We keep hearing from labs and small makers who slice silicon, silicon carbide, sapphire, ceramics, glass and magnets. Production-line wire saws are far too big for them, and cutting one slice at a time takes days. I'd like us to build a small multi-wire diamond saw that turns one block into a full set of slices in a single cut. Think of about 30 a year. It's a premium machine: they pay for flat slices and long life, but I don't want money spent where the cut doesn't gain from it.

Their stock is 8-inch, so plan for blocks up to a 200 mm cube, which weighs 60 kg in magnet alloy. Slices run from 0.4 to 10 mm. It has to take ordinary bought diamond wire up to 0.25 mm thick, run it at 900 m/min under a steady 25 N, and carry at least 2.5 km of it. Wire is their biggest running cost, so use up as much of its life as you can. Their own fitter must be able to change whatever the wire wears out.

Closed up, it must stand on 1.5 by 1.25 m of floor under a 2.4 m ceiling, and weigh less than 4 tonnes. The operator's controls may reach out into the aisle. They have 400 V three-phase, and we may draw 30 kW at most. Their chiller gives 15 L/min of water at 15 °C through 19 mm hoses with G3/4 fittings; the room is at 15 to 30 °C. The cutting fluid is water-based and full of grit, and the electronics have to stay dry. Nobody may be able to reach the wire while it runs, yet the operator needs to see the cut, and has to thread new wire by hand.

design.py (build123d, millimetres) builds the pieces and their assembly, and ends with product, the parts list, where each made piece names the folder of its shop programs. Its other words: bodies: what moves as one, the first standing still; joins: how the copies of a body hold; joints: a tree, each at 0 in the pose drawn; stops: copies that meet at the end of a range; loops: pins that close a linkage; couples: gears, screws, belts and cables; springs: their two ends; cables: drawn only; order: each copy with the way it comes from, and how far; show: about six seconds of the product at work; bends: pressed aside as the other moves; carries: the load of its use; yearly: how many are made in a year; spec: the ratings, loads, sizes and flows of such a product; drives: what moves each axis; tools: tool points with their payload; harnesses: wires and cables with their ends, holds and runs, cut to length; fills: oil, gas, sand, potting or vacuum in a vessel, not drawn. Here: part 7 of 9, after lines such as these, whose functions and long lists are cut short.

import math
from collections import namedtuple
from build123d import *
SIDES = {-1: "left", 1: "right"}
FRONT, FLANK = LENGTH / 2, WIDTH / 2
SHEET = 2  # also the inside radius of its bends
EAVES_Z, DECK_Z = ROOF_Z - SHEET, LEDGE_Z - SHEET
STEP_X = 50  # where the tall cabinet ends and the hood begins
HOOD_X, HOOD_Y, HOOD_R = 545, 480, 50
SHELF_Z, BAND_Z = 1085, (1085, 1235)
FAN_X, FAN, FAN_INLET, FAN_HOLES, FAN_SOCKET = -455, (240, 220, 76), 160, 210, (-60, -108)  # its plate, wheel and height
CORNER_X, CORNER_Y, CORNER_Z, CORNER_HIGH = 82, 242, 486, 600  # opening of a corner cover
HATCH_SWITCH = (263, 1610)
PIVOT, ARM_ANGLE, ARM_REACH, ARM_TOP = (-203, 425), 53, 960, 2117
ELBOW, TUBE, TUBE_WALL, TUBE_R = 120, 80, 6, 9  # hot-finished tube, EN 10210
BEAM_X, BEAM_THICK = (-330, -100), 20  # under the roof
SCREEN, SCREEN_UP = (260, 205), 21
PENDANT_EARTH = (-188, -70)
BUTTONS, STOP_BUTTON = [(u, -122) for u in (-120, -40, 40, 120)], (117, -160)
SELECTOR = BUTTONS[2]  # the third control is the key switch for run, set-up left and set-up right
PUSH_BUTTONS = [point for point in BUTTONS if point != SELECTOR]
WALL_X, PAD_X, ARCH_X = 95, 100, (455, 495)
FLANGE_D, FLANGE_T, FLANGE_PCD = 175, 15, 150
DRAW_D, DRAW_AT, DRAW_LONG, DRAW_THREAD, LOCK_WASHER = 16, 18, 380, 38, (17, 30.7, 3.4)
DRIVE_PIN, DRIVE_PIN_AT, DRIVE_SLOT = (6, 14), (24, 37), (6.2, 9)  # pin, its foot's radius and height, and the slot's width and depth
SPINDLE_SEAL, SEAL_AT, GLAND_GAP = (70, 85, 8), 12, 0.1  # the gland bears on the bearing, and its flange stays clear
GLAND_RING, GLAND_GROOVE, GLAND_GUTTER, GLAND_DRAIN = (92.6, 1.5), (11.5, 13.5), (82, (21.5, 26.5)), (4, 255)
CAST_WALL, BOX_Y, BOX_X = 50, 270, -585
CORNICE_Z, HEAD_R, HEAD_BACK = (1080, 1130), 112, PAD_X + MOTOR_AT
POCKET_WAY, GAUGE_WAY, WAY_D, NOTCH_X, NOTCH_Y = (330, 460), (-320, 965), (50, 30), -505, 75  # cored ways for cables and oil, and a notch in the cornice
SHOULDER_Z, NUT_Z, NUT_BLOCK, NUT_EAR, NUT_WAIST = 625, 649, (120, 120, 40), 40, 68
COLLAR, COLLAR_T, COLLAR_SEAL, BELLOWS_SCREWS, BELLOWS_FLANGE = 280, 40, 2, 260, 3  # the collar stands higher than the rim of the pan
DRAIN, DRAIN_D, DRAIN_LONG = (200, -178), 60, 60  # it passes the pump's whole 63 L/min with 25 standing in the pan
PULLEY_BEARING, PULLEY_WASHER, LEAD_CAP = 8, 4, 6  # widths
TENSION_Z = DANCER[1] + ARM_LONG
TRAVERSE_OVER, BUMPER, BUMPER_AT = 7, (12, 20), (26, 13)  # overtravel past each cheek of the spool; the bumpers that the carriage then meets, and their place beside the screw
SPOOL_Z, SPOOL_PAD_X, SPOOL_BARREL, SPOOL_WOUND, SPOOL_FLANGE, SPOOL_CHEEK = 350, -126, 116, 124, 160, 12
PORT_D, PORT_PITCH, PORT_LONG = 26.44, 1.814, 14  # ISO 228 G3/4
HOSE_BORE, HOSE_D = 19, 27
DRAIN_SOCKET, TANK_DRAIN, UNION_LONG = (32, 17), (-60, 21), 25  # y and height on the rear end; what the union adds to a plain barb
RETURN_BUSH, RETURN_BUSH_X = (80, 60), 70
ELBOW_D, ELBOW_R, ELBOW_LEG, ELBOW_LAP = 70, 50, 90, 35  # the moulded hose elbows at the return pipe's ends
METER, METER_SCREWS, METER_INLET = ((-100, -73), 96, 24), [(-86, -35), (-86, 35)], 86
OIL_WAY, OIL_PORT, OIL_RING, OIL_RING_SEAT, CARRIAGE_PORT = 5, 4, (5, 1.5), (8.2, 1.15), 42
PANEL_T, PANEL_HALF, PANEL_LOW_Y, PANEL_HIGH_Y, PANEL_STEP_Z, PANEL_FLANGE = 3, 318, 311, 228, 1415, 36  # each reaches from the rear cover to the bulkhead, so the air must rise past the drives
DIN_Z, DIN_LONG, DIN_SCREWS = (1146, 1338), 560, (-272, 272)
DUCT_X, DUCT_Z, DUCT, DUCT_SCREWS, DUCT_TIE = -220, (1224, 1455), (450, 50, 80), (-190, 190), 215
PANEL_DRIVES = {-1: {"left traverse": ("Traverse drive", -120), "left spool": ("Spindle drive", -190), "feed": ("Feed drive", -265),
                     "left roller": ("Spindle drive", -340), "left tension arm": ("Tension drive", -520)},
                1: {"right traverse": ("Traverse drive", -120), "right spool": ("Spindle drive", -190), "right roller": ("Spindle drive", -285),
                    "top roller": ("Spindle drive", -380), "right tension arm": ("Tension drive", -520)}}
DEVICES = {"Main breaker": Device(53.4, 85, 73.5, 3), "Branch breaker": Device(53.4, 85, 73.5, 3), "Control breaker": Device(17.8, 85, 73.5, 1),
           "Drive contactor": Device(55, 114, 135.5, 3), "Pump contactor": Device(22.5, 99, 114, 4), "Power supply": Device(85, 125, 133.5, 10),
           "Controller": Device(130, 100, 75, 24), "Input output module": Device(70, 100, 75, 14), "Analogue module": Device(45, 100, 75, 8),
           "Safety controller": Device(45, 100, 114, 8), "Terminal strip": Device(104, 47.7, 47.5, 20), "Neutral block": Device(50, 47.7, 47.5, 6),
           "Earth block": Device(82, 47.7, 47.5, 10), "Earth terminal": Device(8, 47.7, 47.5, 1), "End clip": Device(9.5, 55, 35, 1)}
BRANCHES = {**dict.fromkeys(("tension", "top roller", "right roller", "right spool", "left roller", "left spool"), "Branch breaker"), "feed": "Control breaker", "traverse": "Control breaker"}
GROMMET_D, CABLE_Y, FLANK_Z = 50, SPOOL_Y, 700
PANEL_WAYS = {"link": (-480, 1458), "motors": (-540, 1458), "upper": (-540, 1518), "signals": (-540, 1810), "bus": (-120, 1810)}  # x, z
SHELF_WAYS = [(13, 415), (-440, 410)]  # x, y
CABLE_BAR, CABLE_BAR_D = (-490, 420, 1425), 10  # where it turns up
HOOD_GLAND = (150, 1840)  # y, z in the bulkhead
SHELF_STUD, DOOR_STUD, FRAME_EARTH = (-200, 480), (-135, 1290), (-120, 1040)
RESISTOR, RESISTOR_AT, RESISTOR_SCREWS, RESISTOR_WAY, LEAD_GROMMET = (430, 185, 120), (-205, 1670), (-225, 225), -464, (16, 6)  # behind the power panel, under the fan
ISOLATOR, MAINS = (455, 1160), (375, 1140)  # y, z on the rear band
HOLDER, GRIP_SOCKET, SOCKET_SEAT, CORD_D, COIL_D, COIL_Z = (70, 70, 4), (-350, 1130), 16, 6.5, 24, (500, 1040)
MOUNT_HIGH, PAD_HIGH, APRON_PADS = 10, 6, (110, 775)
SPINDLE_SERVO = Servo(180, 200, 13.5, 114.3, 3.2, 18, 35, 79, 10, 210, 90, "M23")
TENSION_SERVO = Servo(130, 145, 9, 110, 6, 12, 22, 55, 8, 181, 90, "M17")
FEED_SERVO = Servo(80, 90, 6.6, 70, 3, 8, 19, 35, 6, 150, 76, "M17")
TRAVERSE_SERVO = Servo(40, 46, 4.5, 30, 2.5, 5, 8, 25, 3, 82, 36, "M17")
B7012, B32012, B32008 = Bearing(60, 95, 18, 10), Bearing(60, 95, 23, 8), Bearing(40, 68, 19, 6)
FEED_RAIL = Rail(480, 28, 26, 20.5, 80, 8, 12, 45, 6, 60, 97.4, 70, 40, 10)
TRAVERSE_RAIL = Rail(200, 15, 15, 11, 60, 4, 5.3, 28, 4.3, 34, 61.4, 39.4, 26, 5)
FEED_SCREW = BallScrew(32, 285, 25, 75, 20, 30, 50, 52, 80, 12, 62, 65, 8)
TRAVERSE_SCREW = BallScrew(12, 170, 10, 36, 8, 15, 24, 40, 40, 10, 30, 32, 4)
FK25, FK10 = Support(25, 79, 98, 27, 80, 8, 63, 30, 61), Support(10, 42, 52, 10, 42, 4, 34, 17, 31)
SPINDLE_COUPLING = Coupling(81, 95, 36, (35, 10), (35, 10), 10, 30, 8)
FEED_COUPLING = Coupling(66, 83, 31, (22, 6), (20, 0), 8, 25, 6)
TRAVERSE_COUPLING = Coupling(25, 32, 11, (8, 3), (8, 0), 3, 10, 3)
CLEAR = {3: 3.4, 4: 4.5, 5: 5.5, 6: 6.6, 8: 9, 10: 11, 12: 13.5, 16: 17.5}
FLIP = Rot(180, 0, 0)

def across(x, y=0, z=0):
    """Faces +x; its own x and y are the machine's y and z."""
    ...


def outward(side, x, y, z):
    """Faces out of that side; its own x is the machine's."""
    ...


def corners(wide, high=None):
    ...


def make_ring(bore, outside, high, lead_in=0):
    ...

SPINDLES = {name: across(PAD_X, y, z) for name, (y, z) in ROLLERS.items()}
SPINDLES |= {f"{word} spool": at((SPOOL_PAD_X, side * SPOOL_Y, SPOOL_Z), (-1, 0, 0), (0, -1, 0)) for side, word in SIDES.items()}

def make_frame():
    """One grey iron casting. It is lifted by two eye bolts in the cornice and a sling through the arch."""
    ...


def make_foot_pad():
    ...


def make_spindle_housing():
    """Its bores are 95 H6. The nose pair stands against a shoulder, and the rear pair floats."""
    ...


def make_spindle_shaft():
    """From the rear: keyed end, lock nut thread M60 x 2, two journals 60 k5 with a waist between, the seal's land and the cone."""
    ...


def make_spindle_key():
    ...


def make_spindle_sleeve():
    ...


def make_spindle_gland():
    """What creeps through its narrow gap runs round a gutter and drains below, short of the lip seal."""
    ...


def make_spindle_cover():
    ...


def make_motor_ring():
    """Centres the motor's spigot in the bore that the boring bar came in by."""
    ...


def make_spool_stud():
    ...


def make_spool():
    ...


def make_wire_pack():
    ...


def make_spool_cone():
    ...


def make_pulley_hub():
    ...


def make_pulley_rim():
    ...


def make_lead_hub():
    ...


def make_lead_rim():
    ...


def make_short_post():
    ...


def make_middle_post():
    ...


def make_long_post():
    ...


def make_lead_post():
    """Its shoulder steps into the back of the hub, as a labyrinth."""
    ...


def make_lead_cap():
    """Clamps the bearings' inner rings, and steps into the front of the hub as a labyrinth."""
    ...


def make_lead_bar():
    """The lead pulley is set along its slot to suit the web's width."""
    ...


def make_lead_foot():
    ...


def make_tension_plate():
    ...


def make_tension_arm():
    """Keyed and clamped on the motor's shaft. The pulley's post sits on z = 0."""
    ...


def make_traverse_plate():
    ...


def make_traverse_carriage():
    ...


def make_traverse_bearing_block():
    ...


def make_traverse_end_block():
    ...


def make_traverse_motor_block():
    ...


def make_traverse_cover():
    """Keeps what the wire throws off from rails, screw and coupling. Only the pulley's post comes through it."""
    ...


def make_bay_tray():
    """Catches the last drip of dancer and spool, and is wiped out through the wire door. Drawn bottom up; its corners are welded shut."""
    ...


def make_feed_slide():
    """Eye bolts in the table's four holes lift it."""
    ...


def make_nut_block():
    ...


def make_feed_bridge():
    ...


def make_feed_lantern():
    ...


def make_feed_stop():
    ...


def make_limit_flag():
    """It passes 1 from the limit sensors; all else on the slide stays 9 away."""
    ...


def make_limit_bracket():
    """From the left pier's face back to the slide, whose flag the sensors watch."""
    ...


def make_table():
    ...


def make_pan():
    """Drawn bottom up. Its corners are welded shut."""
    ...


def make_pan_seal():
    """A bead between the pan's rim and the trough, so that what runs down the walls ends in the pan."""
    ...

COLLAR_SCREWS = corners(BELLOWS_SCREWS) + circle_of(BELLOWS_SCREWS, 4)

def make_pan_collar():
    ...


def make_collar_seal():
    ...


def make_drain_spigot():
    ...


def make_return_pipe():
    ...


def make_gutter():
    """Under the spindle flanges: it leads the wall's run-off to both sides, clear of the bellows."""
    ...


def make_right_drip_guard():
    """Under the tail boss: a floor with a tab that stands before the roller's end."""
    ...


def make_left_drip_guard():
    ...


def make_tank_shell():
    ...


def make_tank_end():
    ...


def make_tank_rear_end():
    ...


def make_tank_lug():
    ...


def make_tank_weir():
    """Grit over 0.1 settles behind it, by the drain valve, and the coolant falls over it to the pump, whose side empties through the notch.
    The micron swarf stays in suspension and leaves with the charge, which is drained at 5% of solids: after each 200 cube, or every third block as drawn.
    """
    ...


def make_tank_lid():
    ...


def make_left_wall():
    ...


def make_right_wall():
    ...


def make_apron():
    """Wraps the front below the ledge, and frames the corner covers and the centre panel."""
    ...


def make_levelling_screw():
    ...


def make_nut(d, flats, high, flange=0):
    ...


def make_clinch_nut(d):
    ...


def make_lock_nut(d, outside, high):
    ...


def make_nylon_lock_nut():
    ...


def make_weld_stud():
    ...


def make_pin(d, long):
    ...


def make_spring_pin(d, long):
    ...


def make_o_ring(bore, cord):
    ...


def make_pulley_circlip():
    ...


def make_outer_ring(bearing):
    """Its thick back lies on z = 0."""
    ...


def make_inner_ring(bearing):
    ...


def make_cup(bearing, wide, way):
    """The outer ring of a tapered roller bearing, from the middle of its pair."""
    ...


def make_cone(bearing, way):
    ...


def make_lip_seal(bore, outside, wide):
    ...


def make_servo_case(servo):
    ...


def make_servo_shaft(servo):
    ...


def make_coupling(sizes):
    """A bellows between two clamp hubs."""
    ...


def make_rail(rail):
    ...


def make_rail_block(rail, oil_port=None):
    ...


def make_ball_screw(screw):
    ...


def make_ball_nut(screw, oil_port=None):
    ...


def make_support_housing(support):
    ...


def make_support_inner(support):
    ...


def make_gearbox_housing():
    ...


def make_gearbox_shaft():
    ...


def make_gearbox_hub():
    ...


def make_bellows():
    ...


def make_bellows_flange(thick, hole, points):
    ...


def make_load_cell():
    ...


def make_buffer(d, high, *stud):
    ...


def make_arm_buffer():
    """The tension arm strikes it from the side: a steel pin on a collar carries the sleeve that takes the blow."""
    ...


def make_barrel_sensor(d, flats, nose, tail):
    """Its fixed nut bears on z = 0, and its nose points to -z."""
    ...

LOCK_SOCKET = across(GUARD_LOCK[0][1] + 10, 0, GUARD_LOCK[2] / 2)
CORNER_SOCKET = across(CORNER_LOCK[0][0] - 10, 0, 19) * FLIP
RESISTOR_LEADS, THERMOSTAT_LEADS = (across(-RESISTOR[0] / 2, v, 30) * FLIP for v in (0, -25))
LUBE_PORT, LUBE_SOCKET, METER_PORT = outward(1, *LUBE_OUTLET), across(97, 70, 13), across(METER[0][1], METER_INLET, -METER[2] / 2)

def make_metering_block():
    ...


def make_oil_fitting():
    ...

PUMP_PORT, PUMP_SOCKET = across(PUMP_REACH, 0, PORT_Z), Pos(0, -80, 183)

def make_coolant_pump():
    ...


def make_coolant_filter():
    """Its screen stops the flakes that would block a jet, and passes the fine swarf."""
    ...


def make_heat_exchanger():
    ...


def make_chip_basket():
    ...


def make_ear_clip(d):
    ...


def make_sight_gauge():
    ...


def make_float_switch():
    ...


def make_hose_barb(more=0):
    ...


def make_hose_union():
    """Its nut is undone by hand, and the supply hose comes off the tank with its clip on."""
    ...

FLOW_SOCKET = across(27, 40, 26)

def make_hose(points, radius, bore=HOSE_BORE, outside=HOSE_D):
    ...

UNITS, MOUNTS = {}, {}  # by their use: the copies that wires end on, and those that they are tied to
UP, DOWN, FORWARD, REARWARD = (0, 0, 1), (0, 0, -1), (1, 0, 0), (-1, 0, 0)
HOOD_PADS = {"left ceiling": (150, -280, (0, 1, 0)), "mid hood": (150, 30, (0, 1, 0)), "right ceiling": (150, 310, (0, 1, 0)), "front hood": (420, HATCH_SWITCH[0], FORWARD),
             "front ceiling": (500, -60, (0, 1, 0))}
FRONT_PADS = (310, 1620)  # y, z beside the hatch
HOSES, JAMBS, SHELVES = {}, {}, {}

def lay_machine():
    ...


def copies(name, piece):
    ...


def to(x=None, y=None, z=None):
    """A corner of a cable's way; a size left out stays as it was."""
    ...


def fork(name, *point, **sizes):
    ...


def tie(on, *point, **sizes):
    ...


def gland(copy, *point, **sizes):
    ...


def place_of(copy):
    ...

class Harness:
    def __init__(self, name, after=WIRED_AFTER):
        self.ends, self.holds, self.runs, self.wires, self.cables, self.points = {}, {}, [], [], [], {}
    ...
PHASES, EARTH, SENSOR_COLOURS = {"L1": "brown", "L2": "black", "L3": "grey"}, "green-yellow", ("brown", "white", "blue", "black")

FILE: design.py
BUTTON_NETS, MODE_NETS = ("start", "halt and open", "reset"), {"set-up left": 13, "set-up right": 20}  # with their terminals on the pendant strip, as below
GRIP_NETS = dict(zip(("test A", "test B", "grip stop A", "grip stop B", "enable A", "enable B", "jog"), range(21, 28)))
FAN_NETS = {"+24V fan": 28, "0V": 29, "fan runs": 30}
MOTOR_CABLES = {"Spindle": (SPINDLE_SERVO, 2.5, 11.5, 12), "Tension": (TENSION_SERVO, 1, 9, 6.6), "Feed": (FEED_SERVO, 1, 9, 5.5), "Traverse": (TRAVERSE_SERVO, 0.5, 7, 0.9)}  # mm2, across, amps
BAR_X, BAR_Y, BAR_Z = CABLE_BAR
RISER_X, FOOT_Z = 15, SHELF_Z + 12  # the motor cables' way down, and the field cables' way under the strips
GUARD_SOCKET, LOCK_TURN_X = Pos(0, 0, 24), -320  # the last is where the cable of a wire door's lock turns inward
MAINS_MM2, MAINS_AMPS = 16, 50  # the full load of 25 kW is 45 A at a power factor of 0.8; the branches never all draw their most, as one spool feeds the other
GUARD_CHANNELS, UNLOCK_PINS, RETURN_PINS = {"A": 0, "B": 12}, range(25, 30), range(30, 35)  # on the guard strip; each range is joined by a plug-in bridge
# Each zone is a chain of its own: its first terminal on the guard strip, and the guards wired there. The left wire door and the corner covers carry two of them on, at the sensor strip.
ZONES = {"left": (1, ["left hood"]), "right": (3, ["right hood", "right wire"]), "hatch": (6, ["left hatch", "hatch", "right hatch"]), "service": (10, ["left upper", "right upper"])}
LEFT_DOOR_PINS, CORNER_PINS = {"A": 9, "B": 11}, {"A": 13, "B": 16}


def guard_net(zone, channel, passed):
    return f"{zone} guard {channel}{passed}" if passed else f"test {channel}"


def guard_contacts(zone, passed, pins):
    """Net and terminal before and behind each of a guard's two contacts. passed: how many guards of its zone come before it."""
    return [(guard_net(zone, channel, passed + n), pin + n) for channel, pin in pins.items() for n in (0, 1)]


def wire_mains():
    (y, z), inner = ISOLATOR, 72 - FRONT
    mains = Harness("mains")
    works, strip = mains.end("works", None, "open", (-FRONT - 60, *MAINS), FORWARD), mains.end("strip", None, "strip", (40 - FRONT, *MAINS), FORWARD)
    switch, earth = mains.end("isolator", "Isolator body-1", "ferrule", (inner, y, MAINS[1]), FORWARD, row=[0, 1, 0], pitch=14), mains.terminals("right earth", -1, 1, 1)
    mains.lay(22.5, 80, works, gland("Mains gland-1", x=-FRONT - 12), strip)
    mains.lay(18, 25, strip, fork("split", x=inner), to(x=inner + 55), to(y=y), switch, dressed=True, cover="yellow sleeve")  # live with the isolator off
    mains.lay(7.5, 20, "split", to(x=inner + 70), mains.over(earth, x=inner + 100, z=FOOT_Z), mains.over(earth, z=FOOT_Z), earth, dressed=True)
    cores = [*((f"mains {phase}", colour, MAINS_AMPS) for phase, colour in PHASES.items()), ("mains N", "blue", 6), ("PE", EARTH, 0)]
    mains.cable(f"5x{MAINS_MM2} cable", 22.5, works, strip, [(net, k, k, colour, amps) for k, (net, colour, amps) in enumerate(cores, 1)])
    for k, (net, colour, amps) in enumerate(cores, 1):
        mains.wire(net, MAINS_MM2, colour, amps, (strip, k), (earth, 1) if net == "PE" else (switch, k))

    feeder = Harness("feeder")
    switch = feeder.end("isolator", "Isolator body-1", "ferrule", (inner, y, z + 20), FORWARD, row=[0, 1, 0], pitch=14)
    breaker, neutral = feeder.terminals("main breaker", -1, 1, 3), feeder.terminals("neutral", -1, 1, 1)
    feeder.lay(17, 25, switch, to(x=inner + 55), fork("split", y=y - 50), to(y=y - 70), feeder.over(breaker, z=z + 40), breaker, dressed=True)
    feeder.lay(7.5, 16, "split", to(y=y - 75), to(x=inner + 120), to(z=FOOT_Z), feeder.over(neutral, y=y - 75, z=FOOT_Z), feeder.over(neutral, z=FOOT_Z), neutral, dressed=True)
    feeder.phases("isolated", MAINS_MM2, MAINS_AMPS, switch, breaker)
    feeder.wire("N", MAINS_MM2, "blue", 6, (switch, 4), (neutral, 1))

    for name, edge, units in (("fused", 1, ("main breaker", "first contactor")), ("half switched", -1, ("first contactor", "second contactor")), ("switched", 1, ("second contactor", "tension breaker"))):
        for pin, (phase, colour) in enumerate(PHASES.items(), 1):
            wire_jumper(f"{name} {phase}", f"{name} {phase}", colour, MAINS_AMPS, edge, pin - 1, [(unit, pin) for unit in units])
    wire_jumper("supply", "fused L1", PHASES["L1"], 3, 1, -1, [("main breaker", 1), ("supply breaker", 1)])


def wire_jumper(name, net, colour, amps, edge, tier, stops):
    jumper = Harness(f"{name} jumper")
    ends = [jumper.terminals(unit, edge, pin, pin, tier) for unit, pin in stops]
    z = edge * (max(edge * jumper.points[end].Z for end in ends) + 22)
    jumper.lay(7.5, 21, ends[0], *(jumper.over(end, z=z) for end in ends), ends[1], dressed=True)
    jumper.wire(net, MAINS_MM2, colour, amps, *zip(ends, (pin for _, pin in stops)))


def wire_panels():
    """One loom through all four ducts. Each device's wires leave by the nearest slot.

    The safety controller reads each drive's speed over the safety bus, and frees the guard locks only when all axes stand (15 s after the torque is off, if the bus fails).
    With a guard open the drives hold rollers and spools at a watched standstill and the tension arms go on pulling.
    Only the key switch lets the web creep then, with the hatch and one side's doors open, at a watched 2 m/min and 4 N m, while the grip's trigger is held half way and its jog button pressed.
    Either stop button, or a guard that opens at speed, brakes all axes in step within a second; then both STO lines and both contactors drop, until the reset button is pressed.
    """
    loom = Harness("panel loom")
    drives = {axis: loom.drive(axis, "supply") for own in PANEL_DRIVES.values() for axis in own}
    breakers = {name: loom.terminals(f"{name} breaker", -1, 1, DEVICES[piece].ways) for name, piece in {**BRANCHES, "supply": "Control breaker"}.items()}
    earths, neutral = {side: loom.terminals(f"{word} earth", 1, 1, 9 if side < 0 else 6) for side, word in SIDES.items()}, loom.terminals("neutral", 1, 1, 4)
    mains, supply, starter = loom.terminals("supply", -1, 1, 3), loom.terminals("supply", 1, 1, 10), loom.terminals("starter", -1, 1, 5)
    controller, analogue, digital, pump_earth = (loom.terminals(name, -1, 1, last) for name, last in (("controller", 2), ("analogue", 2), ("digital", 11), ("pump earth", 1)))
    guards, pendant, sensors, oil = (loom.terminals(f"{name} strip", 1, 1, last) for name, last in (("guard", RETURN_PINS[-1]), ("pendant", 30), ("sensor", 12), ("oil", 2)))
    corner = loom.terminals("sensor strip", 1, 13, 20, name="corner guards")
    safe_in, safe_out = loom.terminals("safety", -1, 1, 24), loom.terminals("safety", 1, 1, 6)
    first, second = (loom.terminals(f"{name} contactor", -1, 1, 4, 4, 4) for name in ("first", "second"))

    for axis in SPINDLES:
        loom.phases(axis, 2.5, 9, breakers[axis], drives[axis])
    chain = [*PANEL_DRIVES[-1], *reversed(PANEL_DRIVES[1])]
    linked = [drives[axis] for axis in chain if axis in SPINDLES or "tension" in axis]
    for end in linked:
        loom.ends[end]["mm2"] = 6  # its terminals take a twin ferrule of 2 x 2.5
    for net, colour, pin in (("DC+", "brown", 5), ("DC-", "black", 6)):  # the 400 V drives share their DC link, so the spool that is pulled feeds the others; each has its own fuses in it
        loom.wire(net, 2.5, colour, 2, *((end, pin) for end in linked))
    for net, output, pin in (("STO A", 3, 9), ("STO B", 4, 10)):
        loom.wire(net, 0.5, "orange", 0.15, (safe_out, output), *((drives[axis], pin) for axis in chain))
    loom.phases("tension", 2.5, 7, breakers["tension"], drives["right tension arm"], drives["left tension arm"], starter)
    for name, fed, amps in (("feed", [drives["feed"]], 5), ("traverse", [drives["right traverse"], drives["left traverse"]], 2), ("supply", [mains], 2.5)):
        loom.wire(f"{name} L", 1.5, "black", amps, (breakers[name], 1), *((end, 1) for end in fed))
    for pin, end in enumerate((drives["feed"], drives["right traverse"], drives["left traverse"], mains), 1):
        loom.wire("N", 1.5, "blue", 5 if pin == 1 else 2.5, (neutral, pin), (end, 2))
    for side, plus in zip(SIDES, (1, 3)):
        own = [drives[axis] for axis in PANEL_DRIVES[side]][::-side]
        for pin, end in enumerate(own, 1):
            loom.wire("PE", 2.5, EARTH, 0, (earths[side], pin), (end, 4))
        loom.wire(f"+24V {SIDES[side]}", 0.75, "red", 2, (supply, plus), *((end, 7) for end in own))  # each of the supply's five outputs has its own fuse of 4 A
        loom.wire("0V", 0.75, "white", 2, (supply, plus + 1), *((end, 8) for end in own))
    loom.wire("PE", 6, EARTH, 0, (earths[1], 6), (earths[-1], 6))
    loom.wire("PE", 1.5, EARTH, 0, (earths[-1], 7), (mains, 3))
    loom.wire("PE", 1.5, EARTH, 0, (earths[-1], 8), (pendant, 19))
    loom.wire("PE", 2.5, EARTH, 0, (earths[-1], 9), (pump_earth, 1))

    loom.wire("+24V control", 0.75, "red", 3.2, (supply, 5), (safe_in, 1), (analogue, 1), (controller, 1))
    loom.wire("+24V field", 0.75, "red", 1.2, (supply, 7), (digital, 1))
    loom.wire("0V", 0.75, "white", 2.5, (supply, 6), (safe_in, 2), (digital, 2), (analogue, 2), (controller, 2), (starter, 5), (oil, 2))
    loom.wire("0V", 0.75, "white", 1.4, (supply, 6), (guards, RETURN_PINS[0]))
    loom.wire("0V", 0.75, "white", 0.5, (guards, RETURN_PINS[-1]), (sensors, 8), (corner, 20))
    loom.wire("unlock", 0.75, "violet", 1.4, (safe_out, 5), (guards, UNLOCK_PINS[0]), (sensors, 7), (corner, 19))
    for net, colour, pin in (("+24V fan", "red", 9), ("0V", "white", 10)):
        loom.wire(net, 0.75, colour, 3.3, (supply, pin), (pendant, FAN_NETS[net]))
    for net, colour, pin, bridged, far in (("+24V field", "red", 7, (1, 5), 1), ("0V", "white", 8, (6, 9), 3)):
        loom.wire(net, 0.75, colour, 1.5, (supply, pin), (pendant, bridged[0]))
        loom.wire(net, 0.75, colour, 0.1, (pendant, bridged[1]), (sensors, far))
    inputs = {"set-up left": (safe_in, 19), "set-up right": (safe_in, 20), "grip stop A": (safe_in, 21), "grip stop B": (safe_in, 22), "enable A": (safe_in, 23), "enable B": (safe_in, 24),
              "jog": (digital, 10), "fan runs": (digital, 11)}
    signals = {**{name: [(pendant, 10 + k), far] for k, (name, far) in enumerate(zip(BUTTON_NETS, ((digital, 3), (digital, 4), (safe_in, 17))))},
               **{net: [(pendant, (MODE_NETS | GRIP_NETS | FAN_NETS)[net]), far] for net, far in inputs.items()},
               **{f"stop {k}": [(pendant, 13 + k), (safe_in, 2 + k)] for k in range(1, 5)},
               "flow": [(pendant, 18), (digital, 5)], "limit 1": [(sensors, 5), (digital, 6)], "limit 2": [(sensors, 6), (digital, 7)],
               "oil": [(digital, 8), (oil, 1)], "coolant": [(digital, 9), (starter, 4)],
               "coil A": [(safe_out, 1), (first, 1)], "coil B": [(safe_out, 2), (second, 1)],
               "feedback": [(safe_out, 6), (first, 3)], "first open": [(first, 4), (second, 3)], "both open": [(second, 4), (safe_in, 18)]}
    for n, (channel, shift) in enumerate(GUARD_CHANNELS.items()):
        signals[f"test {channel}"] = [(safe_in, 7 + n), (pendant, GRIP_NETS[f"test {channel}"]), (guards, 1 + shift)]  # a comb takes it on to each zone's first terminal
        further = {"left": (sensors, LEFT_DOOR_PINS[channel], 1), "service": (corner, CORNER_PINS[channel], 2)}
        for k, (zone, (start, own)) in enumerate(ZONES.items()):
            passed, last = len(own), (guards, start + shift + len(own))
            if zone in further:
                strip, pin, more = further[zone]
                signals[guard_net(zone, channel, passed)] = [last, (strip, pin)]
                passed, last = passed + more, (strip, pin + more)
            signals[guard_net(zone, channel, passed)] = [last, (safe_in, 9 + 2 * k + n)]
    for net, stops in signals.items():
        loom.wire(net, 0.5, "violet", 1 if net == "oil" else 0.4 if net.startswith("coil") else 0.02, *stops)

    (long, wide, deep), link_d, drops, trunks = DUCT, 20, {}, {}
    tied = PANEL_HIGH_Y + 2 + MOUNT_HIGH + link_d / 2
    for end, point in loom.points.items():
        slot = max(-9, min(8, math.floor((point.X - DUCT_X) / 25)))
        drops[end] = math.copysign(1, point.Y), int(point.Z > DIN_Z[1]), slot // 2 if slot % 2 == 0 else (slot + 1) // 2, DUCT_X + 25 * (slot + 0.5)
    for side, word in SIDES.items():
        for row, back in enumerate((PANEL_LOW_Y, PANEL_HIGH_Y)):
            used = sorted({k for s, r, k, _ in drops.values() if (s, r) == (side, row)})
            trunks[side, row] = {k: f"{word} {('lower', 'upper')[row]} {k + 5}" for k in used}
            loom.lay(25, 30, *(fork(name, DUCT_X + 50 * k, side * (tied if row and k == used[0] else back + deep / 2), DUCT_Z[row]) for k, name in trunks[side, row].items()),
                     **{"in": UNITS[side, DUCT_Z[row]]})
        low, high = (own[max(own)] for own in (trunks[side, 0], trunks[side, 1]))
        loom.lay(25, 25, low, to(x=DUCT_X + long / 2 + 22), to(z=DUCT_Z[1]), to(y=side * (PANEL_HIGH_Y + deep / 2)), high, dressed=True, cover="ties")
    (right, left), link = (own[min(own)] for own in (trunks[1, 1], trunks[-1, 1])), PANEL_WAYS["link"][0]
    loom.lay(link_d, 25, right, "right link", to(x=link), fork("motor bay", y=212), to(y=196), to(link - 38, 130, 1425), to(y=-130), to(link, -200, DUCT_Z[1]), to(y=-tied), "left link", left,
             dressed=True, cover="ties")
    for end, (side, row, k, x) in drops.items():
        point, z, back = loom.points[end], DUCT_Z[row], (PANEL_LOW_Y, PANEL_HIGH_Y)[row]
        way, y = math.copysign(1, point.Z - z), side * min(abs(point.Y), back + deep - 10)
        clear = z + way * (wide / 2 + 8)
        turn = clear if row and way < 0 else (clear + point.Z) / 2
        steps = [loom.over(end, z=z)] if end in (starter, pump_earth) else [to(x, y, z + way * 10), to(z=clear), loom.over(end, z=turn)]  # these two stand beyond the duct's end
        loom.lay(8, 10, trunks[side, row][k], *steps, end, dressed=True)

    # Both contactors' coils return through the braking resistor's thermostat, so a shorted chopper takes the mains off the drives.
    thermostat = loom.socket("thermostat", "resistor", "lead", THERMOSTAT_LEADS, pitch=4)
    loom.lay(4, 12, "motor bay", to(y=loom.points[thermostat].Y), to(z=loom.points[thermostat].Z), thermostat, dressed=True)
    loom.wire("0V", 0.75, "white silicone", 0.8, (oil, 2), (thermostat, 1))
    loom.wire("coil return", 0.75, "white silicone", 0.8, (thermostat, 2), (second, 2), (first, 2))


def wire_resistor():
    """At each reversal the rollers and spools give up 5.6 kJ. What the DC link can't use, the top roller's drive sends here."""
    leads = Harness("braking resistor")
    resistor, drive = leads.socket("resistor", "resistor", "lead", RESISTOR_LEADS, pitch=6), leads.drive("top roller", "resistor", -35)
    leads.lay(6, 14, resistor, to(x=RESISTOR_WAY), gland("Lead grommet-1", y=PANEL_HIGH_Y - PANEL_T / 2), to(y=leads.points[drive].Y), to(z=1490), leads.over(drive, z=1490), drive, dressed=True)
    for pin, net in enumerate(("chopper+", "chopper-"), 1):
        leads.wire(net, 1.5, "white silicone", 4, (resistor, pin), (drive, pin))


def wire_bus():
    chain = [*reversed(PANEL_DRIVES[-1]), *PANEL_DRIVES[1]]
    for before, axis in zip([None, *chain], chain):
        bus = Harness(f"{axis} bus")
        ends = bus.drive(before, "bus out") if before else bus.socket("controller", "controller", "RJ45", outward(1, -14, 50, 19)), bus.drive(axis, "bus in")
        span, _, fall = map(abs, bus.points[ends[1]] - bus.points[ends[0]])
        arch = 28 if fall > 1 else span / 2
        z = PANEL_WAYS["bus"][1] if before == "left traverse" else max(bus.points[end].Z for end in ends) + arch
        rise = [bus.over(ends[0], z=z)] if before else [to(z=1440), to(x=-450, z=1520), to(z=z)]
        bus.lay(5, max(27, arch) if span < 150 else 65, ends[0], *rise, bus.over(ends[1], z=z), ends[1])  # the long loops lie flatter, clear of the roof
        bus.cable("Cat6 patch cable", 5, *ends)


def wire_upper_motors(side):
    word, (x, z) = SIDES[side], PANEL_WAYS["motors"]
    roller = Harness(f"{word} roller")
    drive, plug = roller.motor(f"{word} roller", UP)
    roller.lay(12, 66, drive, to(z=BAR_Z), tie(f"{word} bar", x=roller.points[drive].X - 85), to(x=x + 8, z=z - 10), to(y=side * 190), roller.over(plug, z=1380), plug)

    arm = Harness(f"{word} tension arm")
    drive, plug = arm.motor(f"{word} tension arm", DOWN, -29)
    arm.lay(9, 52, drive, to(z=z + 2), to(y=side * 170), to(NOTCH_X - 15, side * 42, z - 20), f"{word} notch", to(z=TENSION_Z - 130), arm.over(plug, z=TENSION_Z - 130), plug)


def wire_top_roller():
    roller, (x, z) = Harness("top roller"), PANEL_WAYS["upper"]
    drive, plug = roller.motor("top roller", (0, 1, 0))
    roller.lay(12, 66, drive, to(z=BAR_Z), tie("right bar", x=BAR_X + 25), to(x=x - 5), to(x + 2, 215, z + 3), roller.over(plug, y=115), plug)

def wire_lower_motors(side):
    word, y = SIDES[side], side * CABLE_Y
    bay = Harness(f"{word} lower motors")
    drive, plug = bay.motor(f"{word} spool", REARWARD)
    low = SPOOL_Z + FLANGE_D / 2 + MOUNT_HIGH + 9
    bay.lay(18, 68, drive, to(z=BAR_Z), tie(f"{word} bar", x=bay.points[drive].X + 85), to(x=RISER_X), fork("drives", z=1330), fork("traverse", z=920),
            f"{word} motor deck", to(z=low), f"{word} bracket", *[fork("feed", x=160)] * (side < 0), plug)
    drive, plug = bay.motor(f"{word} traverse", (0, side, 0))
    bay.lay(7, 42, drive, to(z=1495), to(RISER_X + 8, y - side * 8, 1480), to(RISER_X, y, 1360), "drives")
    bay.lay(7, 42, "traverse", to(z=880), bay.over(plug, y=y + side * 8, z=790), bay.over(plug, y=y + side * 8), plug)
    if side < 0:
        drive, plug = bay.motor("feed", UP)
        bay.lay(9, 54, drive, to(z=BAR_Z), to(x=RISER_X - 8), to(RISER_X, y, 1360), "drives")
        bay.lay(9, 54, "feed", to(x=200), bay.over(plug, y=y + 40, z=POCKET_WAY[1]), to(y=-110), to(y=0, z=350), plug)


def wire_tunnel():
    pump, (x, z) = Harness("coolant pump"), PANEL_WAYS["motors"]
    starter, box = pump.terminals("starter", 1, 1, 4), pump.socket("pump", "Coolant pump-1", "M17 4", PUMP_SOCKET)
    earth, strip = pump.terminals("pump earth", 1, 1, 1), pump.end("strip", None, "strip", pump.points[starter] + (0, 0, 44), DOWN)
    pump.lay(7, 28, box, to(z=735), to(BOX_X + CAST_WALL + MOUNT_HIGH + 3.5, -14, 750), "tie", "pump notch", to(x=NOTCH_X - 14, z=1200), to(x + 5, -14, 1300), to(z=z + 11),
             pump.over(strip, x=x + 5, z=z + 11), pump.over(strip, z=z + 11), strip)
    pump.lay(6, 10, strip, fork("cores", z=pump.points[strip].Z - 12), starter, dressed=True)
    pump.lay(3, 10, "cores", pump.over(earth, z=1400), earth, dressed=True)
    cores = [*((phase, colour, 0.6) for phase, colour in zip("UVW", PHASES.values())), ("PE", EARTH, 0)]
    pump.cable("4x1 cable", 6.5, box, strip, [(net, k, k, colour, amps) for k, (net, colour, amps) in enumerate(cores, 1)])
    for k, (net, colour, amps) in enumerate(cores, 1):
        pump.wire(net, 1, colour, amps, (strip, k), (earth, 1) if net == "PE" else (starter, k))

    tunnel, (x, z), vault = Harness("tunnel signals"), PANEL_WAYS["upper"], to(-350, 14, CORNICE_Z[0] - MOUNT_HIGH - 5.5)
    level, inputs = tunnel.socket("float", "Float switch-1", "M12 4", Pos(0, 0, 32)), tunnel.terminals("controller", 1, 1, 2, 1)
    tunnel.lay(11, 32, level, to(z=1000), vault, fork("cells", x=-405), "vault", to(x=NOTCH_X - MOUNT_HIGH - 5.5), "signal notch", to(z=1400), to(x=x, z=z), fork("board", y=-265),
               to(y=-355), tunnel.over(inputs, z=1500), inputs)
    tunnel.sensor(level, inputs, ("+24V control", 1), None, None, ("level", 2))
    for k, (side, word) in enumerate(SIDES.items(), 1):
        cell, plug = tunnel.socket(f"{word} cell", f"Load cell-{k}", "M12 5", across(-36, 0, 20) * FLIP, keyed="marked sleeves"), tunnel.board(f"J{k}")
        tunnel.lay(5, 32, cell, to(x=GAUGE_WAY[0]), to(y=side * 110), vault, "cells")
        tunnel.lay(5, 32, "board", to(y=-312 - 8 * k), tunnel.over(plug, y=-312 - 8 * k), plug)
        nets = "+10V", f"SIGP_{word[0].upper()}", f"SIGN_{word[0].upper()}", "0V", "SCREEN"
        tunnel.cable("5x0.25 screened cable", 5.3, cell, plug, [(net, pin, pin, colour, 0.03) for pin, (net, colour) in enumerate(zip(nets, (*SENSOR_COLOURS, "grey")), 1)])

    output = Harness("tension outputs")
    plug, module = output.board("J3"), output.terminals("analogue", 1, 1, 5)
    output.lay(5, 32, plug, to(y=-372), to(z=1465), output.over(module, z=1440), module)
    nets = "+24V>+24V control", "0V", "OUT_L", "OUT_R", "SCREEN"
    output.cable("5x0.25 screened cable", 5.3, plug, module, [(net, pin, pin, colour, 0.07) for pin, (net, colour) in enumerate(zip(nets, (*SENSOR_COLOURS, "grey")), 1)])


def way_up(side):
    """From the pedestal's flank up through the shelf."""
    word, (x, y) = SIDES[side], SHELF_WAYS[0]
    return f"{word} flank", to(x=80), to(y=side * 440), to(x=21), f"{word} signal deck", to(z=900), to(x + 2, side * (y + 13), 1030), to(z=SHELF_Z + 45)


def way_under(harness, strip, y):
    """Over the shelf and up into a terminal strip."""
    return harness.over(strip, y=y, z=FOOT_Z), harness.over(strip, z=FOOT_Z), strip


def wire_feed():
    limits, (x, z) = Harness("limit sensors and corner guards"), POCKET_WAY
    strip, (low, high) = limits.terminals("sensor strip", -1, 1, 6), (limits.socket(f"limit {k}", f"Limit sensor-{k}", "M12 4", Pos(0, 0, 39.5), keyed="marked sleeves") for k in (1, 2))
    limits.lay(9, 22, low, to(x=x + 12), to(z=z + 8), fork("pocket", y=-170), to(x + 10, -BOX_Y - 15), "way", to(z=FLANK_Z), fork("flank", x=x - 50))
    limits.lay(12, 24, "flank", *way_up(-1), fork("strips", x=-80), cover="ties")
    limits.lay(9, 22, "strips", *way_under(limits, strip, -425))
    limits.lay(5, 22, high, to(x=x + 12), to(y=-140, z=z + 8), "pocket")
    for k, plug in enumerate((low, high), 1):
        limits.sensor(plug, strip, ("+24V field", k), None, ("0V", k + 2), (f"limit {k}", k + 4))
    guards = limits.terminals("sensor strip", -1, 13, 20, name="corner guards")
    left, right = (limits.socket(f"{word} corner", f"{word} corner lock", "M12 8", CORNER_SOCKET) for word in SIDES.values())
    rise, under = ARCH_X[1] + 22, FRONT - SHEET - PAD_HIGH - 2.8
    limits.lay(5.6, 24, left, to(y=-150), to(z=CORNER_Z + 90), to(rise, -BOX_Y - 14.5, FLANK_Z), fork("corners", x=rise - 40))
    limits.lay(5.6, 24, right, to(y=150), to(under, 155, APRON_PADS[1]), "right apron", "left apron", to(y=-150), to(rise + 20, -BOX_Y - 14.5, FLANK_Z), "corners")
    limits.lay(9, 22, "corners", "corner", "flank")
    limits.lay(9, 22, "strips", *way_under(limits, guards, -395))
    for k, plug in enumerate((left, right)):
        limits.lock(plug, guards, *guard_contacts("service", 2 + k, {channel: pin + k for channel, pin in CORNER_PINS.items()}), ("unlock", 19), ("0V", 20))

    pump = Harness("oil pump")
    strip, plug = pump.terminals("oil strip", -1, 1, 2), pump.socket("pump", "Lube pump-1", "M12 4", LUBE_SOCKET)
    pump.lay(6, 22, plug, *way_up(1), to(x=-80), *way_under(pump, strip, 410))
    pump.cable("2x0.75 cable", 5.5, plug, strip, [("oil", 1, 1, "brown", 1), ("0V", 3, 2, "blue", 1)])

    oil, wall = Harness("oil line"), BOX_Y - CAST_WALL - MOUNT_HIGH - 3
    meter, outlet = (oil.socket(name, f"Oil fitting-{k}", "fitting", Pos(0, 0, 19)) for k, name in enumerate(("meter", "pump"), 1))
    oil.lay(6, 25, outlet, to(z=700), to(x=250), to(z=z + 10), to(x=x), to(y=wall), to(z=373), "pocket", to(x=430), to(y=METER_INLET, z=300), oil.over(meter, x=290), meter)
    oil.cable("PU hose 6x4", 6, outlet, meter)


def wire_signals():
    """The pendant's wires run through the arm and cross under the roof, where guards, flow switch and fan join them."""
    trunk, (x, z), screen, riser = Harness("signals"), PANEL_WAYS["signals"], place_of("Screen case-1"), BAR_Y + 18

    def inside(u, v, deep):
        return tuple((screen * Pos(u, v, -deep)).position)

    def guard(name):
        if f"{name} lock" in UNITS:
            return trunk.socket(name, f"{name} lock", "M12 8", LOCK_SOCKET, fitted_in_place="wire" not in name)  # plugs in the hood are wired once their cables are through the gland
        return trunk.socket(name, f"{name} switch", "M12 4", GUARD_SOCKET)

    pendant, guards = trunk.terminals("pendant strip", -1, 1, 30), trunk.terminals("guard strip", -1, 1, RETURN_PINS[-1])
    under, beam = EAVES_Z - BEAM_THICK - PAD_HIGH - 7, ARM_TOP - ELBOW / 2 - 8
    trunk.lay(14, 30, fork("buttons", *inside(0, -80, 63)), fork("panel", *inside(0, 20, 63)), "screen")
    trunk.lay(14, 36, "screen", to(z=beam), to(*PIVOT), to(z=under), "column", cover="braid")
    trunk.lay(14, 32, "column", "roof", to(x=x), to(y=350, z=z), fork("right bay", y=300), fork("hood", y=100), fork("roof fan", y=-160), to(y=-riser),
              to(x=BAR_X, z=z - 50), tie("left bar", z=1690), fork("left bay", z=1600), tie("left bar", z=1510), fork("network", z=1420), cover="ties")
    trunk.lay(20, 30, "network", fork("grip", z=1240), to(z=1220), to(y=-460, z=SHELF_Z + PAD_HIGH + 10), "shelf", fork("strips", x=-380), trunk.over(pendant, y=-460, z=FOOT_Z + 6), trunk.over(pendant, z=FOOT_Z), pendant, cover="ties")
    trunk.lay(15, 20, "strips", to(x=-355), to(y=-400), trunk.over(guards, y=-380, z=FOOT_Z + 6), trunk.over(guards, z=FOOT_Z), guards)

    power, network = (trunk.socket(name, "Screen case-1", by, Pos(u, -30, -50) * FLIP, fitted_in_place=True) for name, by, u in (("power", "pluggable 5.08 2", 80), ("screen network", "RJ45", -80)))
    controller = trunk.socket("controller", "controller", "RJ45", Pos(-30, 0, DEVICES["Controller"].deep))
    for plug, u in ((power, 80), (network, -80)):
        trunk.lay(6, 27, "panel", to(*inside(0, -10, 63)), to(*inside(u / 2, -30, 110)), to(*inside(u, -30, 105)), plug)
    trunk.lay(6, 27, "network", to(y=-riser - 8, z=DIN_Z[1]), trunk.over(controller, y=-riser - 8), controller)
    trunk.cable("Cat6 torsion cable", 5, network, controller)
    trunk.wire("+24V field", 0.75, "red flex", 0.5, (pendant, 1), (power, 1))
    trunk.wire("0V", 0.75, "white flex", 0.5, (pendant, 6), (power, 2))
    earth = trunk.ring("pendant stud", UP)
    trunk.lay(4, 15, "panel", to(*inside(0, -5, 63)), to(*inside(PENDANT_EARTH[0], -5, 63)), to(*inside(PENDANT_EARTH[0], -50, 5)), earth)
    trunk.wire("PE", 1.5, f"{EARTH} flex", 0, (pendant, 19), (earth, 1))
    blocks = [*(f"Contact block-{k}" for k in range(1, 4)), "Selector contact block-1", "Stop contact block-1"]
    *buttons, selector, halt = [trunk.socket(copy.lower(), copy, "ferrule", Pos(0, 0, -52) * FLIP, pitch=9) for copy in blocks]
    for end, (u, v) in zip([*buttons, selector, halt], [*PUSH_BUTTONS, SELECTOR, STOP_BUTTON]):
        trunk.lay(5, 15, "buttons", to(*inside(0, -100, 63)), to(*inside(0.7 * u, v - SCREEN_UP + 15, 100)), to(*inside(u, v - SCREEN_UP, 90)), end, cover="sleeve")
    trunk.wire("+24V field", 0.5, "red flex", 0.04, (pendant, 2), *((button, 1) for button in (*buttons, selector)))
    for k, button in enumerate(buttons, 1):
        trunk.wire(BUTTON_NETS[k - 1], 0.5, "violet flex", 0.01, (button, 2), (pendant, 9 + k))
    for k, (net, pin) in enumerate(MODE_NETS.items(), 2):
        trunk.wire(net, 0.5, "violet flex", 0.01, (selector, k), (pendant, pin))
    for k in range(1, 5):
        trunk.wire(f"stop {k}", 0.5, "orange flex", 0.05, (halt, k), (pendant, 13 + k))
    cord = trunk.end("grip socket", "Grip socket-1", "solder", (10 - FRONT, *GRIP_SOCKET), FORWARD, pitch=1.2)
    trunk.lay(CORD_D, 26, cord, to(x=-545), to(BAR_X - 15, 20 - riser, 1190), to(BAR_X, -riser, 1220), "grip")
    cores = zip({**GRIP_NETS, "+24V field": 3}.items(), (*SENSOR_COLOURS, "grey", "pink", "violet", "red"))
    trunk.cable("8x0.25 cable", CORD_D, cord, pendant, [(net, k, pin, colour, 0.02) for k, ((net, pin), colour) in enumerate(cores, 1)])
    fan = trunk.socket("fan", "Fan-1", "M12 4", Pos(*FAN_SOCKET, -8) * FLIP)
    trunk.lay(5, 20, fan, to(z=z), "roof fan", cover="sleeve")
    for k, ((net, pin), colour, amps) in enumerate(zip(FAN_NETS.items(), ("red", "black", "yellow"), (3.3, 3.3, 0.01)), 1):
        trunk.wire(net, 0.75, colour, amps, (fan, k), (pendant, pin))

    hatch, flow = trunk.socket("hatch", "Hatch switch-1", "M8 4", Pos(0, 0, -12) * FLIP, fitted_in_place=True), trunk.socket("flow", "Flow switch-1", "M12 4", FLOW_SOCKET, fitted_in_place=True)
    solenoids = zip(UNLOCK_PINS, RETURN_PINS)
    for zone, (start, own) in ZONES.items():
        for k, name in enumerate(own):
            plug, contacts = hatch if name == "hatch" else guard(name), guard_contacts(zone, k, {channel: start + shift + k for channel, shift in GUARD_CHANNELS.items()})
            if f"{name} lock" in UNITS:
                trunk.lock(plug, guards, *contacts, *zip(("unlock", "0V"), next(solenoids)))
            else:
                trunk.sensor(plug, guards, *contacts)
    trunk.sensor(flow, pendant, ("+24V field", 5), None, ("0V", 9), ("flow", 18))
    ceiling, under_shelf, (way_x, way_y) = EAVES_Z - PAD_HIGH - 2.5, SHELF_Z - SHEET - PAD_HIGH - 2.8, SHELF_WAYS[1]
    trunk.lay(16, 25, "hood", to(y=HOOD_GLAND[0]), to(x=-400, z=under), "beam", to(x=0, z=HOOD_GLAND[1]), gland("Hood gland-1", x=STEP_X + 10), fork("wet", x=110), cover="ties")
    trunk.lay(5.6, 24, "wet", to(x=150), to(y=90, z=ceiling), "mid hood", "left ceiling", to(y=-355), trunk.over("left hood", z=ceiling), "left hood")
    trunk.lay(5.6, 24, "wet", to(x=150), to(y=210, z=ceiling), "right ceiling", to(y=355), trunk.over("right hood", z=ceiling), "right hood")
    trunk.lay(11, 24, "wet", to(x=200), to(340, HATCH_SWITCH[0], ceiling - 3), "front hood", fork("hatch guards", x=445))
    trunk.lay(5, 20, "hatch guards", to(x=472), trunk.over(hatch, x=472), hatch)
    across_hood = [to(x=HOOD_PADS["front ceiling"][0]), "front ceiling", to(y=-260)]
    for (side, word), way in zip(SIDES.items(), (across_hood, [to(x=485)])):
        trunk.lay(5.6, 24, "hatch guards", *way, to(HOOD_X - SHEET - PAD_HIGH - 2.8, side * FRONT_PADS[0]), f"{word} front", to(z=1490), trunk.over(f"{word} hatch", z=1420), f"{word} hatch")
    trunk.lay(5, 20, "wet", to(x=140), trunk.over(flow, z=1770), flow)
    trunk.lay(5, 20, "left upper", to(y=-408), to(z=1680), to(BAR_X, -riser, 1625), "left bay")
    trunk.lay(5.6, 24, "right wire", to(x=LOCK_TURN_X), to(y=way_y, z=under_shelf), "right lock", to(x=way_x), to(z=1210), to(BAR_X, riser - 8, 1270), tie("right bar", z=1510), tie("right bar", z=1690), to(z=1705), to(x=-466, z=1750), fork("right guards", y=405, z=1795),
              to(-480, 375, z + 8), to(x, 330), "right bay")
    trunk.lay(5, 20, "right upper", to(y=398), to(z=1750), "right guards")

    door = Harness("left wire guard")
    plug, strip = door.socket("lock", "left wire lock", "M12 8", LOCK_SOCKET), door.terminals("sensor strip", -1, 7, 12)
    door.lay(5.6, 24, plug, to(x=LOCK_TURN_X), to(y=-way_y, z=under_shelf), "left lock", to(x=way_x), to(z=SHELF_Z + 50), to(x=-270), door.over(strip, y=-390, z=FOOT_Z), door.over(strip, z=FOOT_Z), strip)
    door.lock(plug, strip, *guard_contacts("left", 1, LEFT_DOOR_PINS), ("unlock", 7), ("0V", 8))


def wire_earth():
    for side, word in SIDES.items():
        bond = Harness(f"{word} cabinet earth")
        terminal, stud = bond.terminals(f"{word} earth", -1, 10, 10), bond.ring(f"{word} shelf stud", (0, -side, 0))
        bond.lay(6, 16, terminal, to(z=SHELF_Z + 6), to(y=side * 440), to(x=SHELF_STUD[0]), stud, dressed=True)
        bond.wire("PE", 10, EARTH, 0, (terminal, 10), (stud, 1))

        strap = Harness(f"{word} door earth", f"@{word} upper door")
        fixed, moving = strap.ring(f"{word} strap stud", (0, -side, 0)), strap.ring(f"{word} door stud", DOWN)
        strap.lay(4, 20, fixed, to(y=side * 440), to(z=1190), strap.over(moving, z=DOOR_STUD[1] - 50), moving)
        strap.wire("PE", 4, f"{EARTH} flex", 0, (fixed, 1), (moving, 1))
    bond = Harness("tank earth")
    tank, tunnel = bond.ring("tank stud", FORWARD), bond.ring("tunnel stud", DOWN)
    bond.lay(4, 16, tank, to(x=-485), to(z=690), bond.over(tunnel, z=735), tunnel, dressed=True)
    bond.wire("PE", 4, EARTH, 0, (tank, 1), (tunnel, 1))
    bond = Harness("frame earth")
    cabinet, frame = bond.ring("cabinet stud", FORWARD), bond.ring("frame stud", FORWARD)
    bond.lay(6, 18, cabinet, to(x=-150), to(x=-70, z=FRAME_EARTH[1]), bond.over(frame, x=-70), frame, dressed=True)
    bond.wire("PE", 10, EARTH, 0, (cabinet, 1), (frame, 1))


def wire_machine():
    wire_mains()
    wire_panels()
    wire_resistor()
    wire_bus()
    for side in SIDES:
        wire_upper_motors(side)
        wire_lower_motors(side)
    wire_top_roller()
    wire_tunnel()
    wire_feed()
    wire_signals()
    wire_earth()


lay_machine()
wire_machine()

if __name__ == "__main__":
    assembly = Compound(children=[
        *copies("Frame", make_frame()),  # Frame
        *copies("Levelling screw", make_levelling_screw()),  # Levelling screw
        *copies("Foot nut", make_nut(30, 46, 15)),  # Foot nut
        *copies("Foot pad", make_foot_pad()),  # Foot pad
        *copies("Spindle shaft", make_spindle_shaft()),  # Spindle shaft
        *copies("Bearing 32012 inner ring", make_cone(B32012, -1)),  # Bearing 32012 inner ring
        *copies("Bearing 32012 outer ring", make_cup(B32012, B32012.wide, -1)),  # Bearing 32012 outer ring
        *copies("Bearing 7012 inner ring", make_inner_ring(B7012)),  # Bearing 7012 inner ring
        *copies("Bearing 7012 outer ring", make_outer_ring(B7012)),  # Bearing 7012 outer ring
        *copies("Spindle sleeve", make_spindle_sleeve()),  # Spindle sleeve
        *copies("Spindle housing", make_spindle_housing()),  # Spindle housing
        *copies("Lock nut M60", make_lock_nut(60, 80, 16)),  # Lock nut M60
        *copies("Spindle cover", make_spindle_cover()),  # Spindle cover
        *copies("Motor ring", make_motor_ring()),  # Motor ring
        *copies("Spindle key", make_spindle_key()),  # Spindle key
        *copies("Spindle gland", make_spindle_gland()),  # Spindle gland
        *copies("Spindle seal", make_lip_seal(*SPINDLE_SEAL)),  # Spindle seal
        *copies("Gland ring", make_o_ring(*GLAND_RING)),  # Gland ring
        *copies("Drive pin", make_spring_pin(*DRIVE_PIN)),  # Drive pin
        *copies("Spindle motor case", make_servo_case(SPINDLE_SERVO)),  # Spindle motor case
        *copies("Spindle motor shaft", make_servo_shaft(SPINDLE_SERVO)),  # Spindle motor shaft
        *copies("Spindle coupling", make_coupling(SPINDLE_COUPLING)),  # Spindle coupling
        *copies("Feed rail", make_rail(FEED_RAIL)),  # Feed rail
        *copies("Feed rail block", make_rail_block(FEED_RAIL, CARRIAGE_PORT)),  # Feed rail block
        *copies("Pan", make_pan()),  # Pan
        *copies("Pan seal", make_pan_seal()),  # Pan seal
        *copies("Pan collar", make_pan_collar()),  # Pan collar
        *copies("Drain spigot", make_drain_spigot()),  # Drain spigot
        *copies("Collar seal", make_collar_seal()),  # Collar seal
        *copies("Return pipe", make_return_pipe()),  # Return pipe
        *copies("Return elbow", make_hose(*HOSES["Return elbow"])),  # Return elbow
        *copies("Return bush", make_ring(DRAIN_D - 3, *RETURN_BUSH)),  # Return bush
        *copies("Ear clip", make_ear_clip(HOSE_D)),  # Ear clip
        *copies("Drain ear clip", make_ear_clip(ELBOW_D)),  # Drain ear clip
        *copies("Feed bridge", make_feed_bridge()),  # Feed bridge
        *copies("Feed support housing", make_support_housing(FK25)),  # Feed support housing
        *copies("Feed support inner", make_support_inner(FK25)),  # Feed support inner
        *copies("Feed ball screw", make_ball_screw(FEED_SCREW)),  # Feed ball screw
        *copies("Feed ball nut", make_ball_nut(FEED_SCREW, NUT_BLOCK[2] / 2)),  # Feed ball nut
        *copies("Nut block", make_nut_block()),  # Nut block
        *copies("Lock nut M25", make_lock_nut(25, 38, 12)),  # Lock nut M25
        *copies("Feed slide", make_feed_slide()),  # Feed slide
        *copies("Oil ring", make_o_ring(*OIL_RING)),  # Oil ring
        *copies("Metering block", make_metering_block()),  # Metering block
        *copies("Oil fitting", make_oil_fitting()),  # Oil fitting
        *copies("Feed coupling", make_coupling(FEED_COUPLING)),  # Feed coupling
        *copies("Feed lantern", make_feed_lantern()),  # Feed lantern
        *copies("Gearbox housing", make_gearbox_housing()),  # Gearbox housing
        *copies("Gearbox shaft", make_gearbox_shaft()),  # Gearbox shaft
        *copies("Gearbox hub", make_gearbox_hub()),  # Gearbox hub
        *copies("Feed motor case", make_servo_case(FEED_SERVO)),  # Feed motor case
        *copies("Feed motor shaft", make_servo_shaft(FEED_SERVO)),  # Feed motor shaft
        *copies("Limit bracket", make_limit_bracket()),  # Limit bracket
        *copies("Feed stop", make_feed_stop()),  # Feed stop
        *copies("Limit flag", make_limit_flag()),  # Limit flag
        *copies("Limit sensor", make_barrel_sensor(12, 17, 21, 39)),  # Limit sensor
        *copies("Sensor nut M12", make_nut(12, 17, 4)),  # Sensor nut M12
        *copies("Bellows foot flange", make_bellows_flange(BELLOWS_FLANGE, CLEAR[6], COLLAR_SCREWS)),  # Bellows foot flange
        *copies("Bellows", make_bellows()),  # Bellows
        *copies("Bellows head flange", make_bellows_flange(2 * BELLOWS_FLANGE, 6, corners(BELLOWS_SCREWS))),  # Bellows head flange
        *copies("Table", make_table()),  # Table
        *copies("Dowel pin", make_pin(8, 24)),  # Dowel pin
        *copies("Gutter", make_gutter()),  # Gutter
        *copies("Left drip guard", make_left_drip_guard()),  # Left drip guard
        *copies("Right drip guard", make_right_drip_guard()),  # Right drip guard
        *copies("Traverse plate", make_traverse_plate()),  # Traverse plate
        *copies("Traverse rail", make_rail(TRAVERSE_RAIL)),  # Traverse rail
        *copies("Traverse rail block", make_rail_block(TRAVERSE_RAIL)),  # Traverse rail block
        *copies("Traverse ball screw", make_ball_screw(TRAVERSE_SCREW)),  # Traverse ball screw
        *copies("Traverse ball nut", make_ball_nut(TRAVERSE_SCREW)),  # Traverse ball nut
        *copies("Traverse carriage", make_traverse_carriage()),  # Traverse carriage
        *copies("Traverse bearing block", make_traverse_bearing_block()),  # Traverse bearing block
        *copies("Traverse support housing", make_support_housing(FK10)),  # Traverse support housing
        *copies("Traverse support inner", make_support_inner(FK10)),  # Traverse support inner
        *copies("Lock nut M10", make_nut(10, 16, 5)),  # Lock nut M10
        *copies("Traverse coupling", make_coupling(TRAVERSE_COUPLING)),  # Traverse coupling
        *copies("Traverse motor block", make_traverse_motor_block()),  # Traverse motor block
        *copies("Traverse motor case", make_servo_case(TRAVERSE_SERVO)),  # Traverse motor case
        *copies("Traverse motor shaft", make_servo_shaft(TRAVERSE_SERVO)),  # Traverse motor shaft
        *copies("Traverse end block", make_traverse_end_block()),  # Traverse end block
        *copies("Traverse bumper", make_buffer(*BUMPER, 4, 6)),  # Traverse bumper
        *copies("Traverse cover", make_traverse_cover()),  # Traverse cover
        *copies("Bay tray", make_bay_tray()),  # Bay tray
        *copies("Tension plate", make_tension_plate()),  # Tension plate
        *copies("Tension motor case", make_servo_case(TENSION_SERVO)),  # Tension motor case
        *copies("Tension motor shaft", make_servo_shaft(TENSION_SERVO)),  # Tension motor shaft
        *copies("Buffer", make_arm_buffer()),  # Buffer
        *copies("Tension arm", make_tension_arm()),  # Tension arm
        *copies("Load cell", make_load_cell()),  # Load cell
        *copies("Lead foot", make_lead_foot()),  # Lead foot
        *copies("Lead bar", make_lead_bar()),  # Lead bar
        *copies("Lead hub", make_lead_hub()),  # Lead hub
        *copies("Lead rim", make_lead_rim()),  # Lead rim
        *copies("Bearing 6001 inner ring", make_ring(12, 17.1, 2 * PULLEY_BEARING)),  # Bearing 6001 inner ring
        *copies("Bearing 6001 outer ring", make_ring(17.3, 28, 2 * PULLEY_BEARING)),  # Bearing 6001 outer ring
        *copies("Pulley circlip", make_pulley_circlip()),  # Pulley circlip
        *copies("Long post", make_long_post()),  # Long post
        *copies("Lead post", make_lead_post()),  # Lead post
        *copies("Lead cap", make_lead_cap()),  # Lead cap
        *copies("Pulley washer", make_ring(8.4, 16, 4)),  # Pulley washer
        *copies("Nylon lock nut M8", make_nylon_lock_nut()),  # Nylon lock nut M8
        *copies("Pulley hub", make_pulley_hub()),  # Pulley hub
        *copies("Pulley rim", make_pulley_rim()),  # Pulley rim
        *copies("Middle post", make_middle_post()),  # Middle post
        *copies("Short post", make_short_post()),  # Short post
        *copies("Spool stud", make_spool_stud()),  # Spool stud
        *copies("Spool", make_spool()),  # Spool
        *copies("Wire pack", make_wire_pack()),  # Wire pack
        *copies("Spool cone", make_spool_cone()),  # Spool cone
        *copies("Lock washer M16", make_ring(*LOCK_WASHER)),  # Lock washer M16
        *copies("Nut M16", make_nut(16, 24, 14.8)),  # Nut M16
        *copies("Tank shell", make_tank_shell()),  # Tank shell
        *copies("Clinch nut M5", make_clinch_nut(5)),  # Clinch nut M5
        *copies("Stainless clinch nut M5", make_clinch_nut(5)),  # Stainless clinch nut M5
        *copies("Tank weir", make_tank_weir()),  # Tank weir
        *copies("Tank end", make_tank_end()),  # Tank end
        *copies("Tank rear end", make_tank_rear_end()),  # Tank rear end
        *copies("Tank lug", make_tank_lug()),  # Tank lug
        *copies("Drain socket", make_ring(PORT_D, *DRAIN_SOCKET)),  # Drain socket
        *copies("Hose union", make_hose_union()),  # Hose union
        *copies("Sight gauge", make_sight_gauge()),  # Sight gauge
        *copies("Gauge nut", make_nut(10, 16, 5)),  # Gauge nut
        *copies("Float switch", make_float_switch()),  # Float switch
        *copies("Tank lid", make_tank_lid()),  # Tank lid
        *copies("Chip basket", make_chip_basket()),  # Chip basket
        *copies("Coolant pump", make_coolant_pump()),  # Coolant pump
        *copies("Coolant filter", make_coolant_filter()),  # Coolant filter
        *copies("Hose barb", make_hose_barb()),  # Hose barb
        *copies("Heat exchanger", make_heat_exchanger()),  # Heat exchanger
        *copies("Pump hose", make_hose(*HOSES["Pump hose"])),  # Pump hose
        *copies("Filter hose", make_hose(*HOSES["Filter hose"])),  # Filter hose
        *copies("Apron", make_apron()),  # Apron
        *copies("Clinch nut M4", make_clinch_nut(4)),  # Clinch nut M4
        *copies("Weld stud", make_weld_stud()),  # Weld stud
        *copies("Left wall", make_left_wall()),  # Left wall
        *copies("Right wall", make_right_wall()),  # Right wall
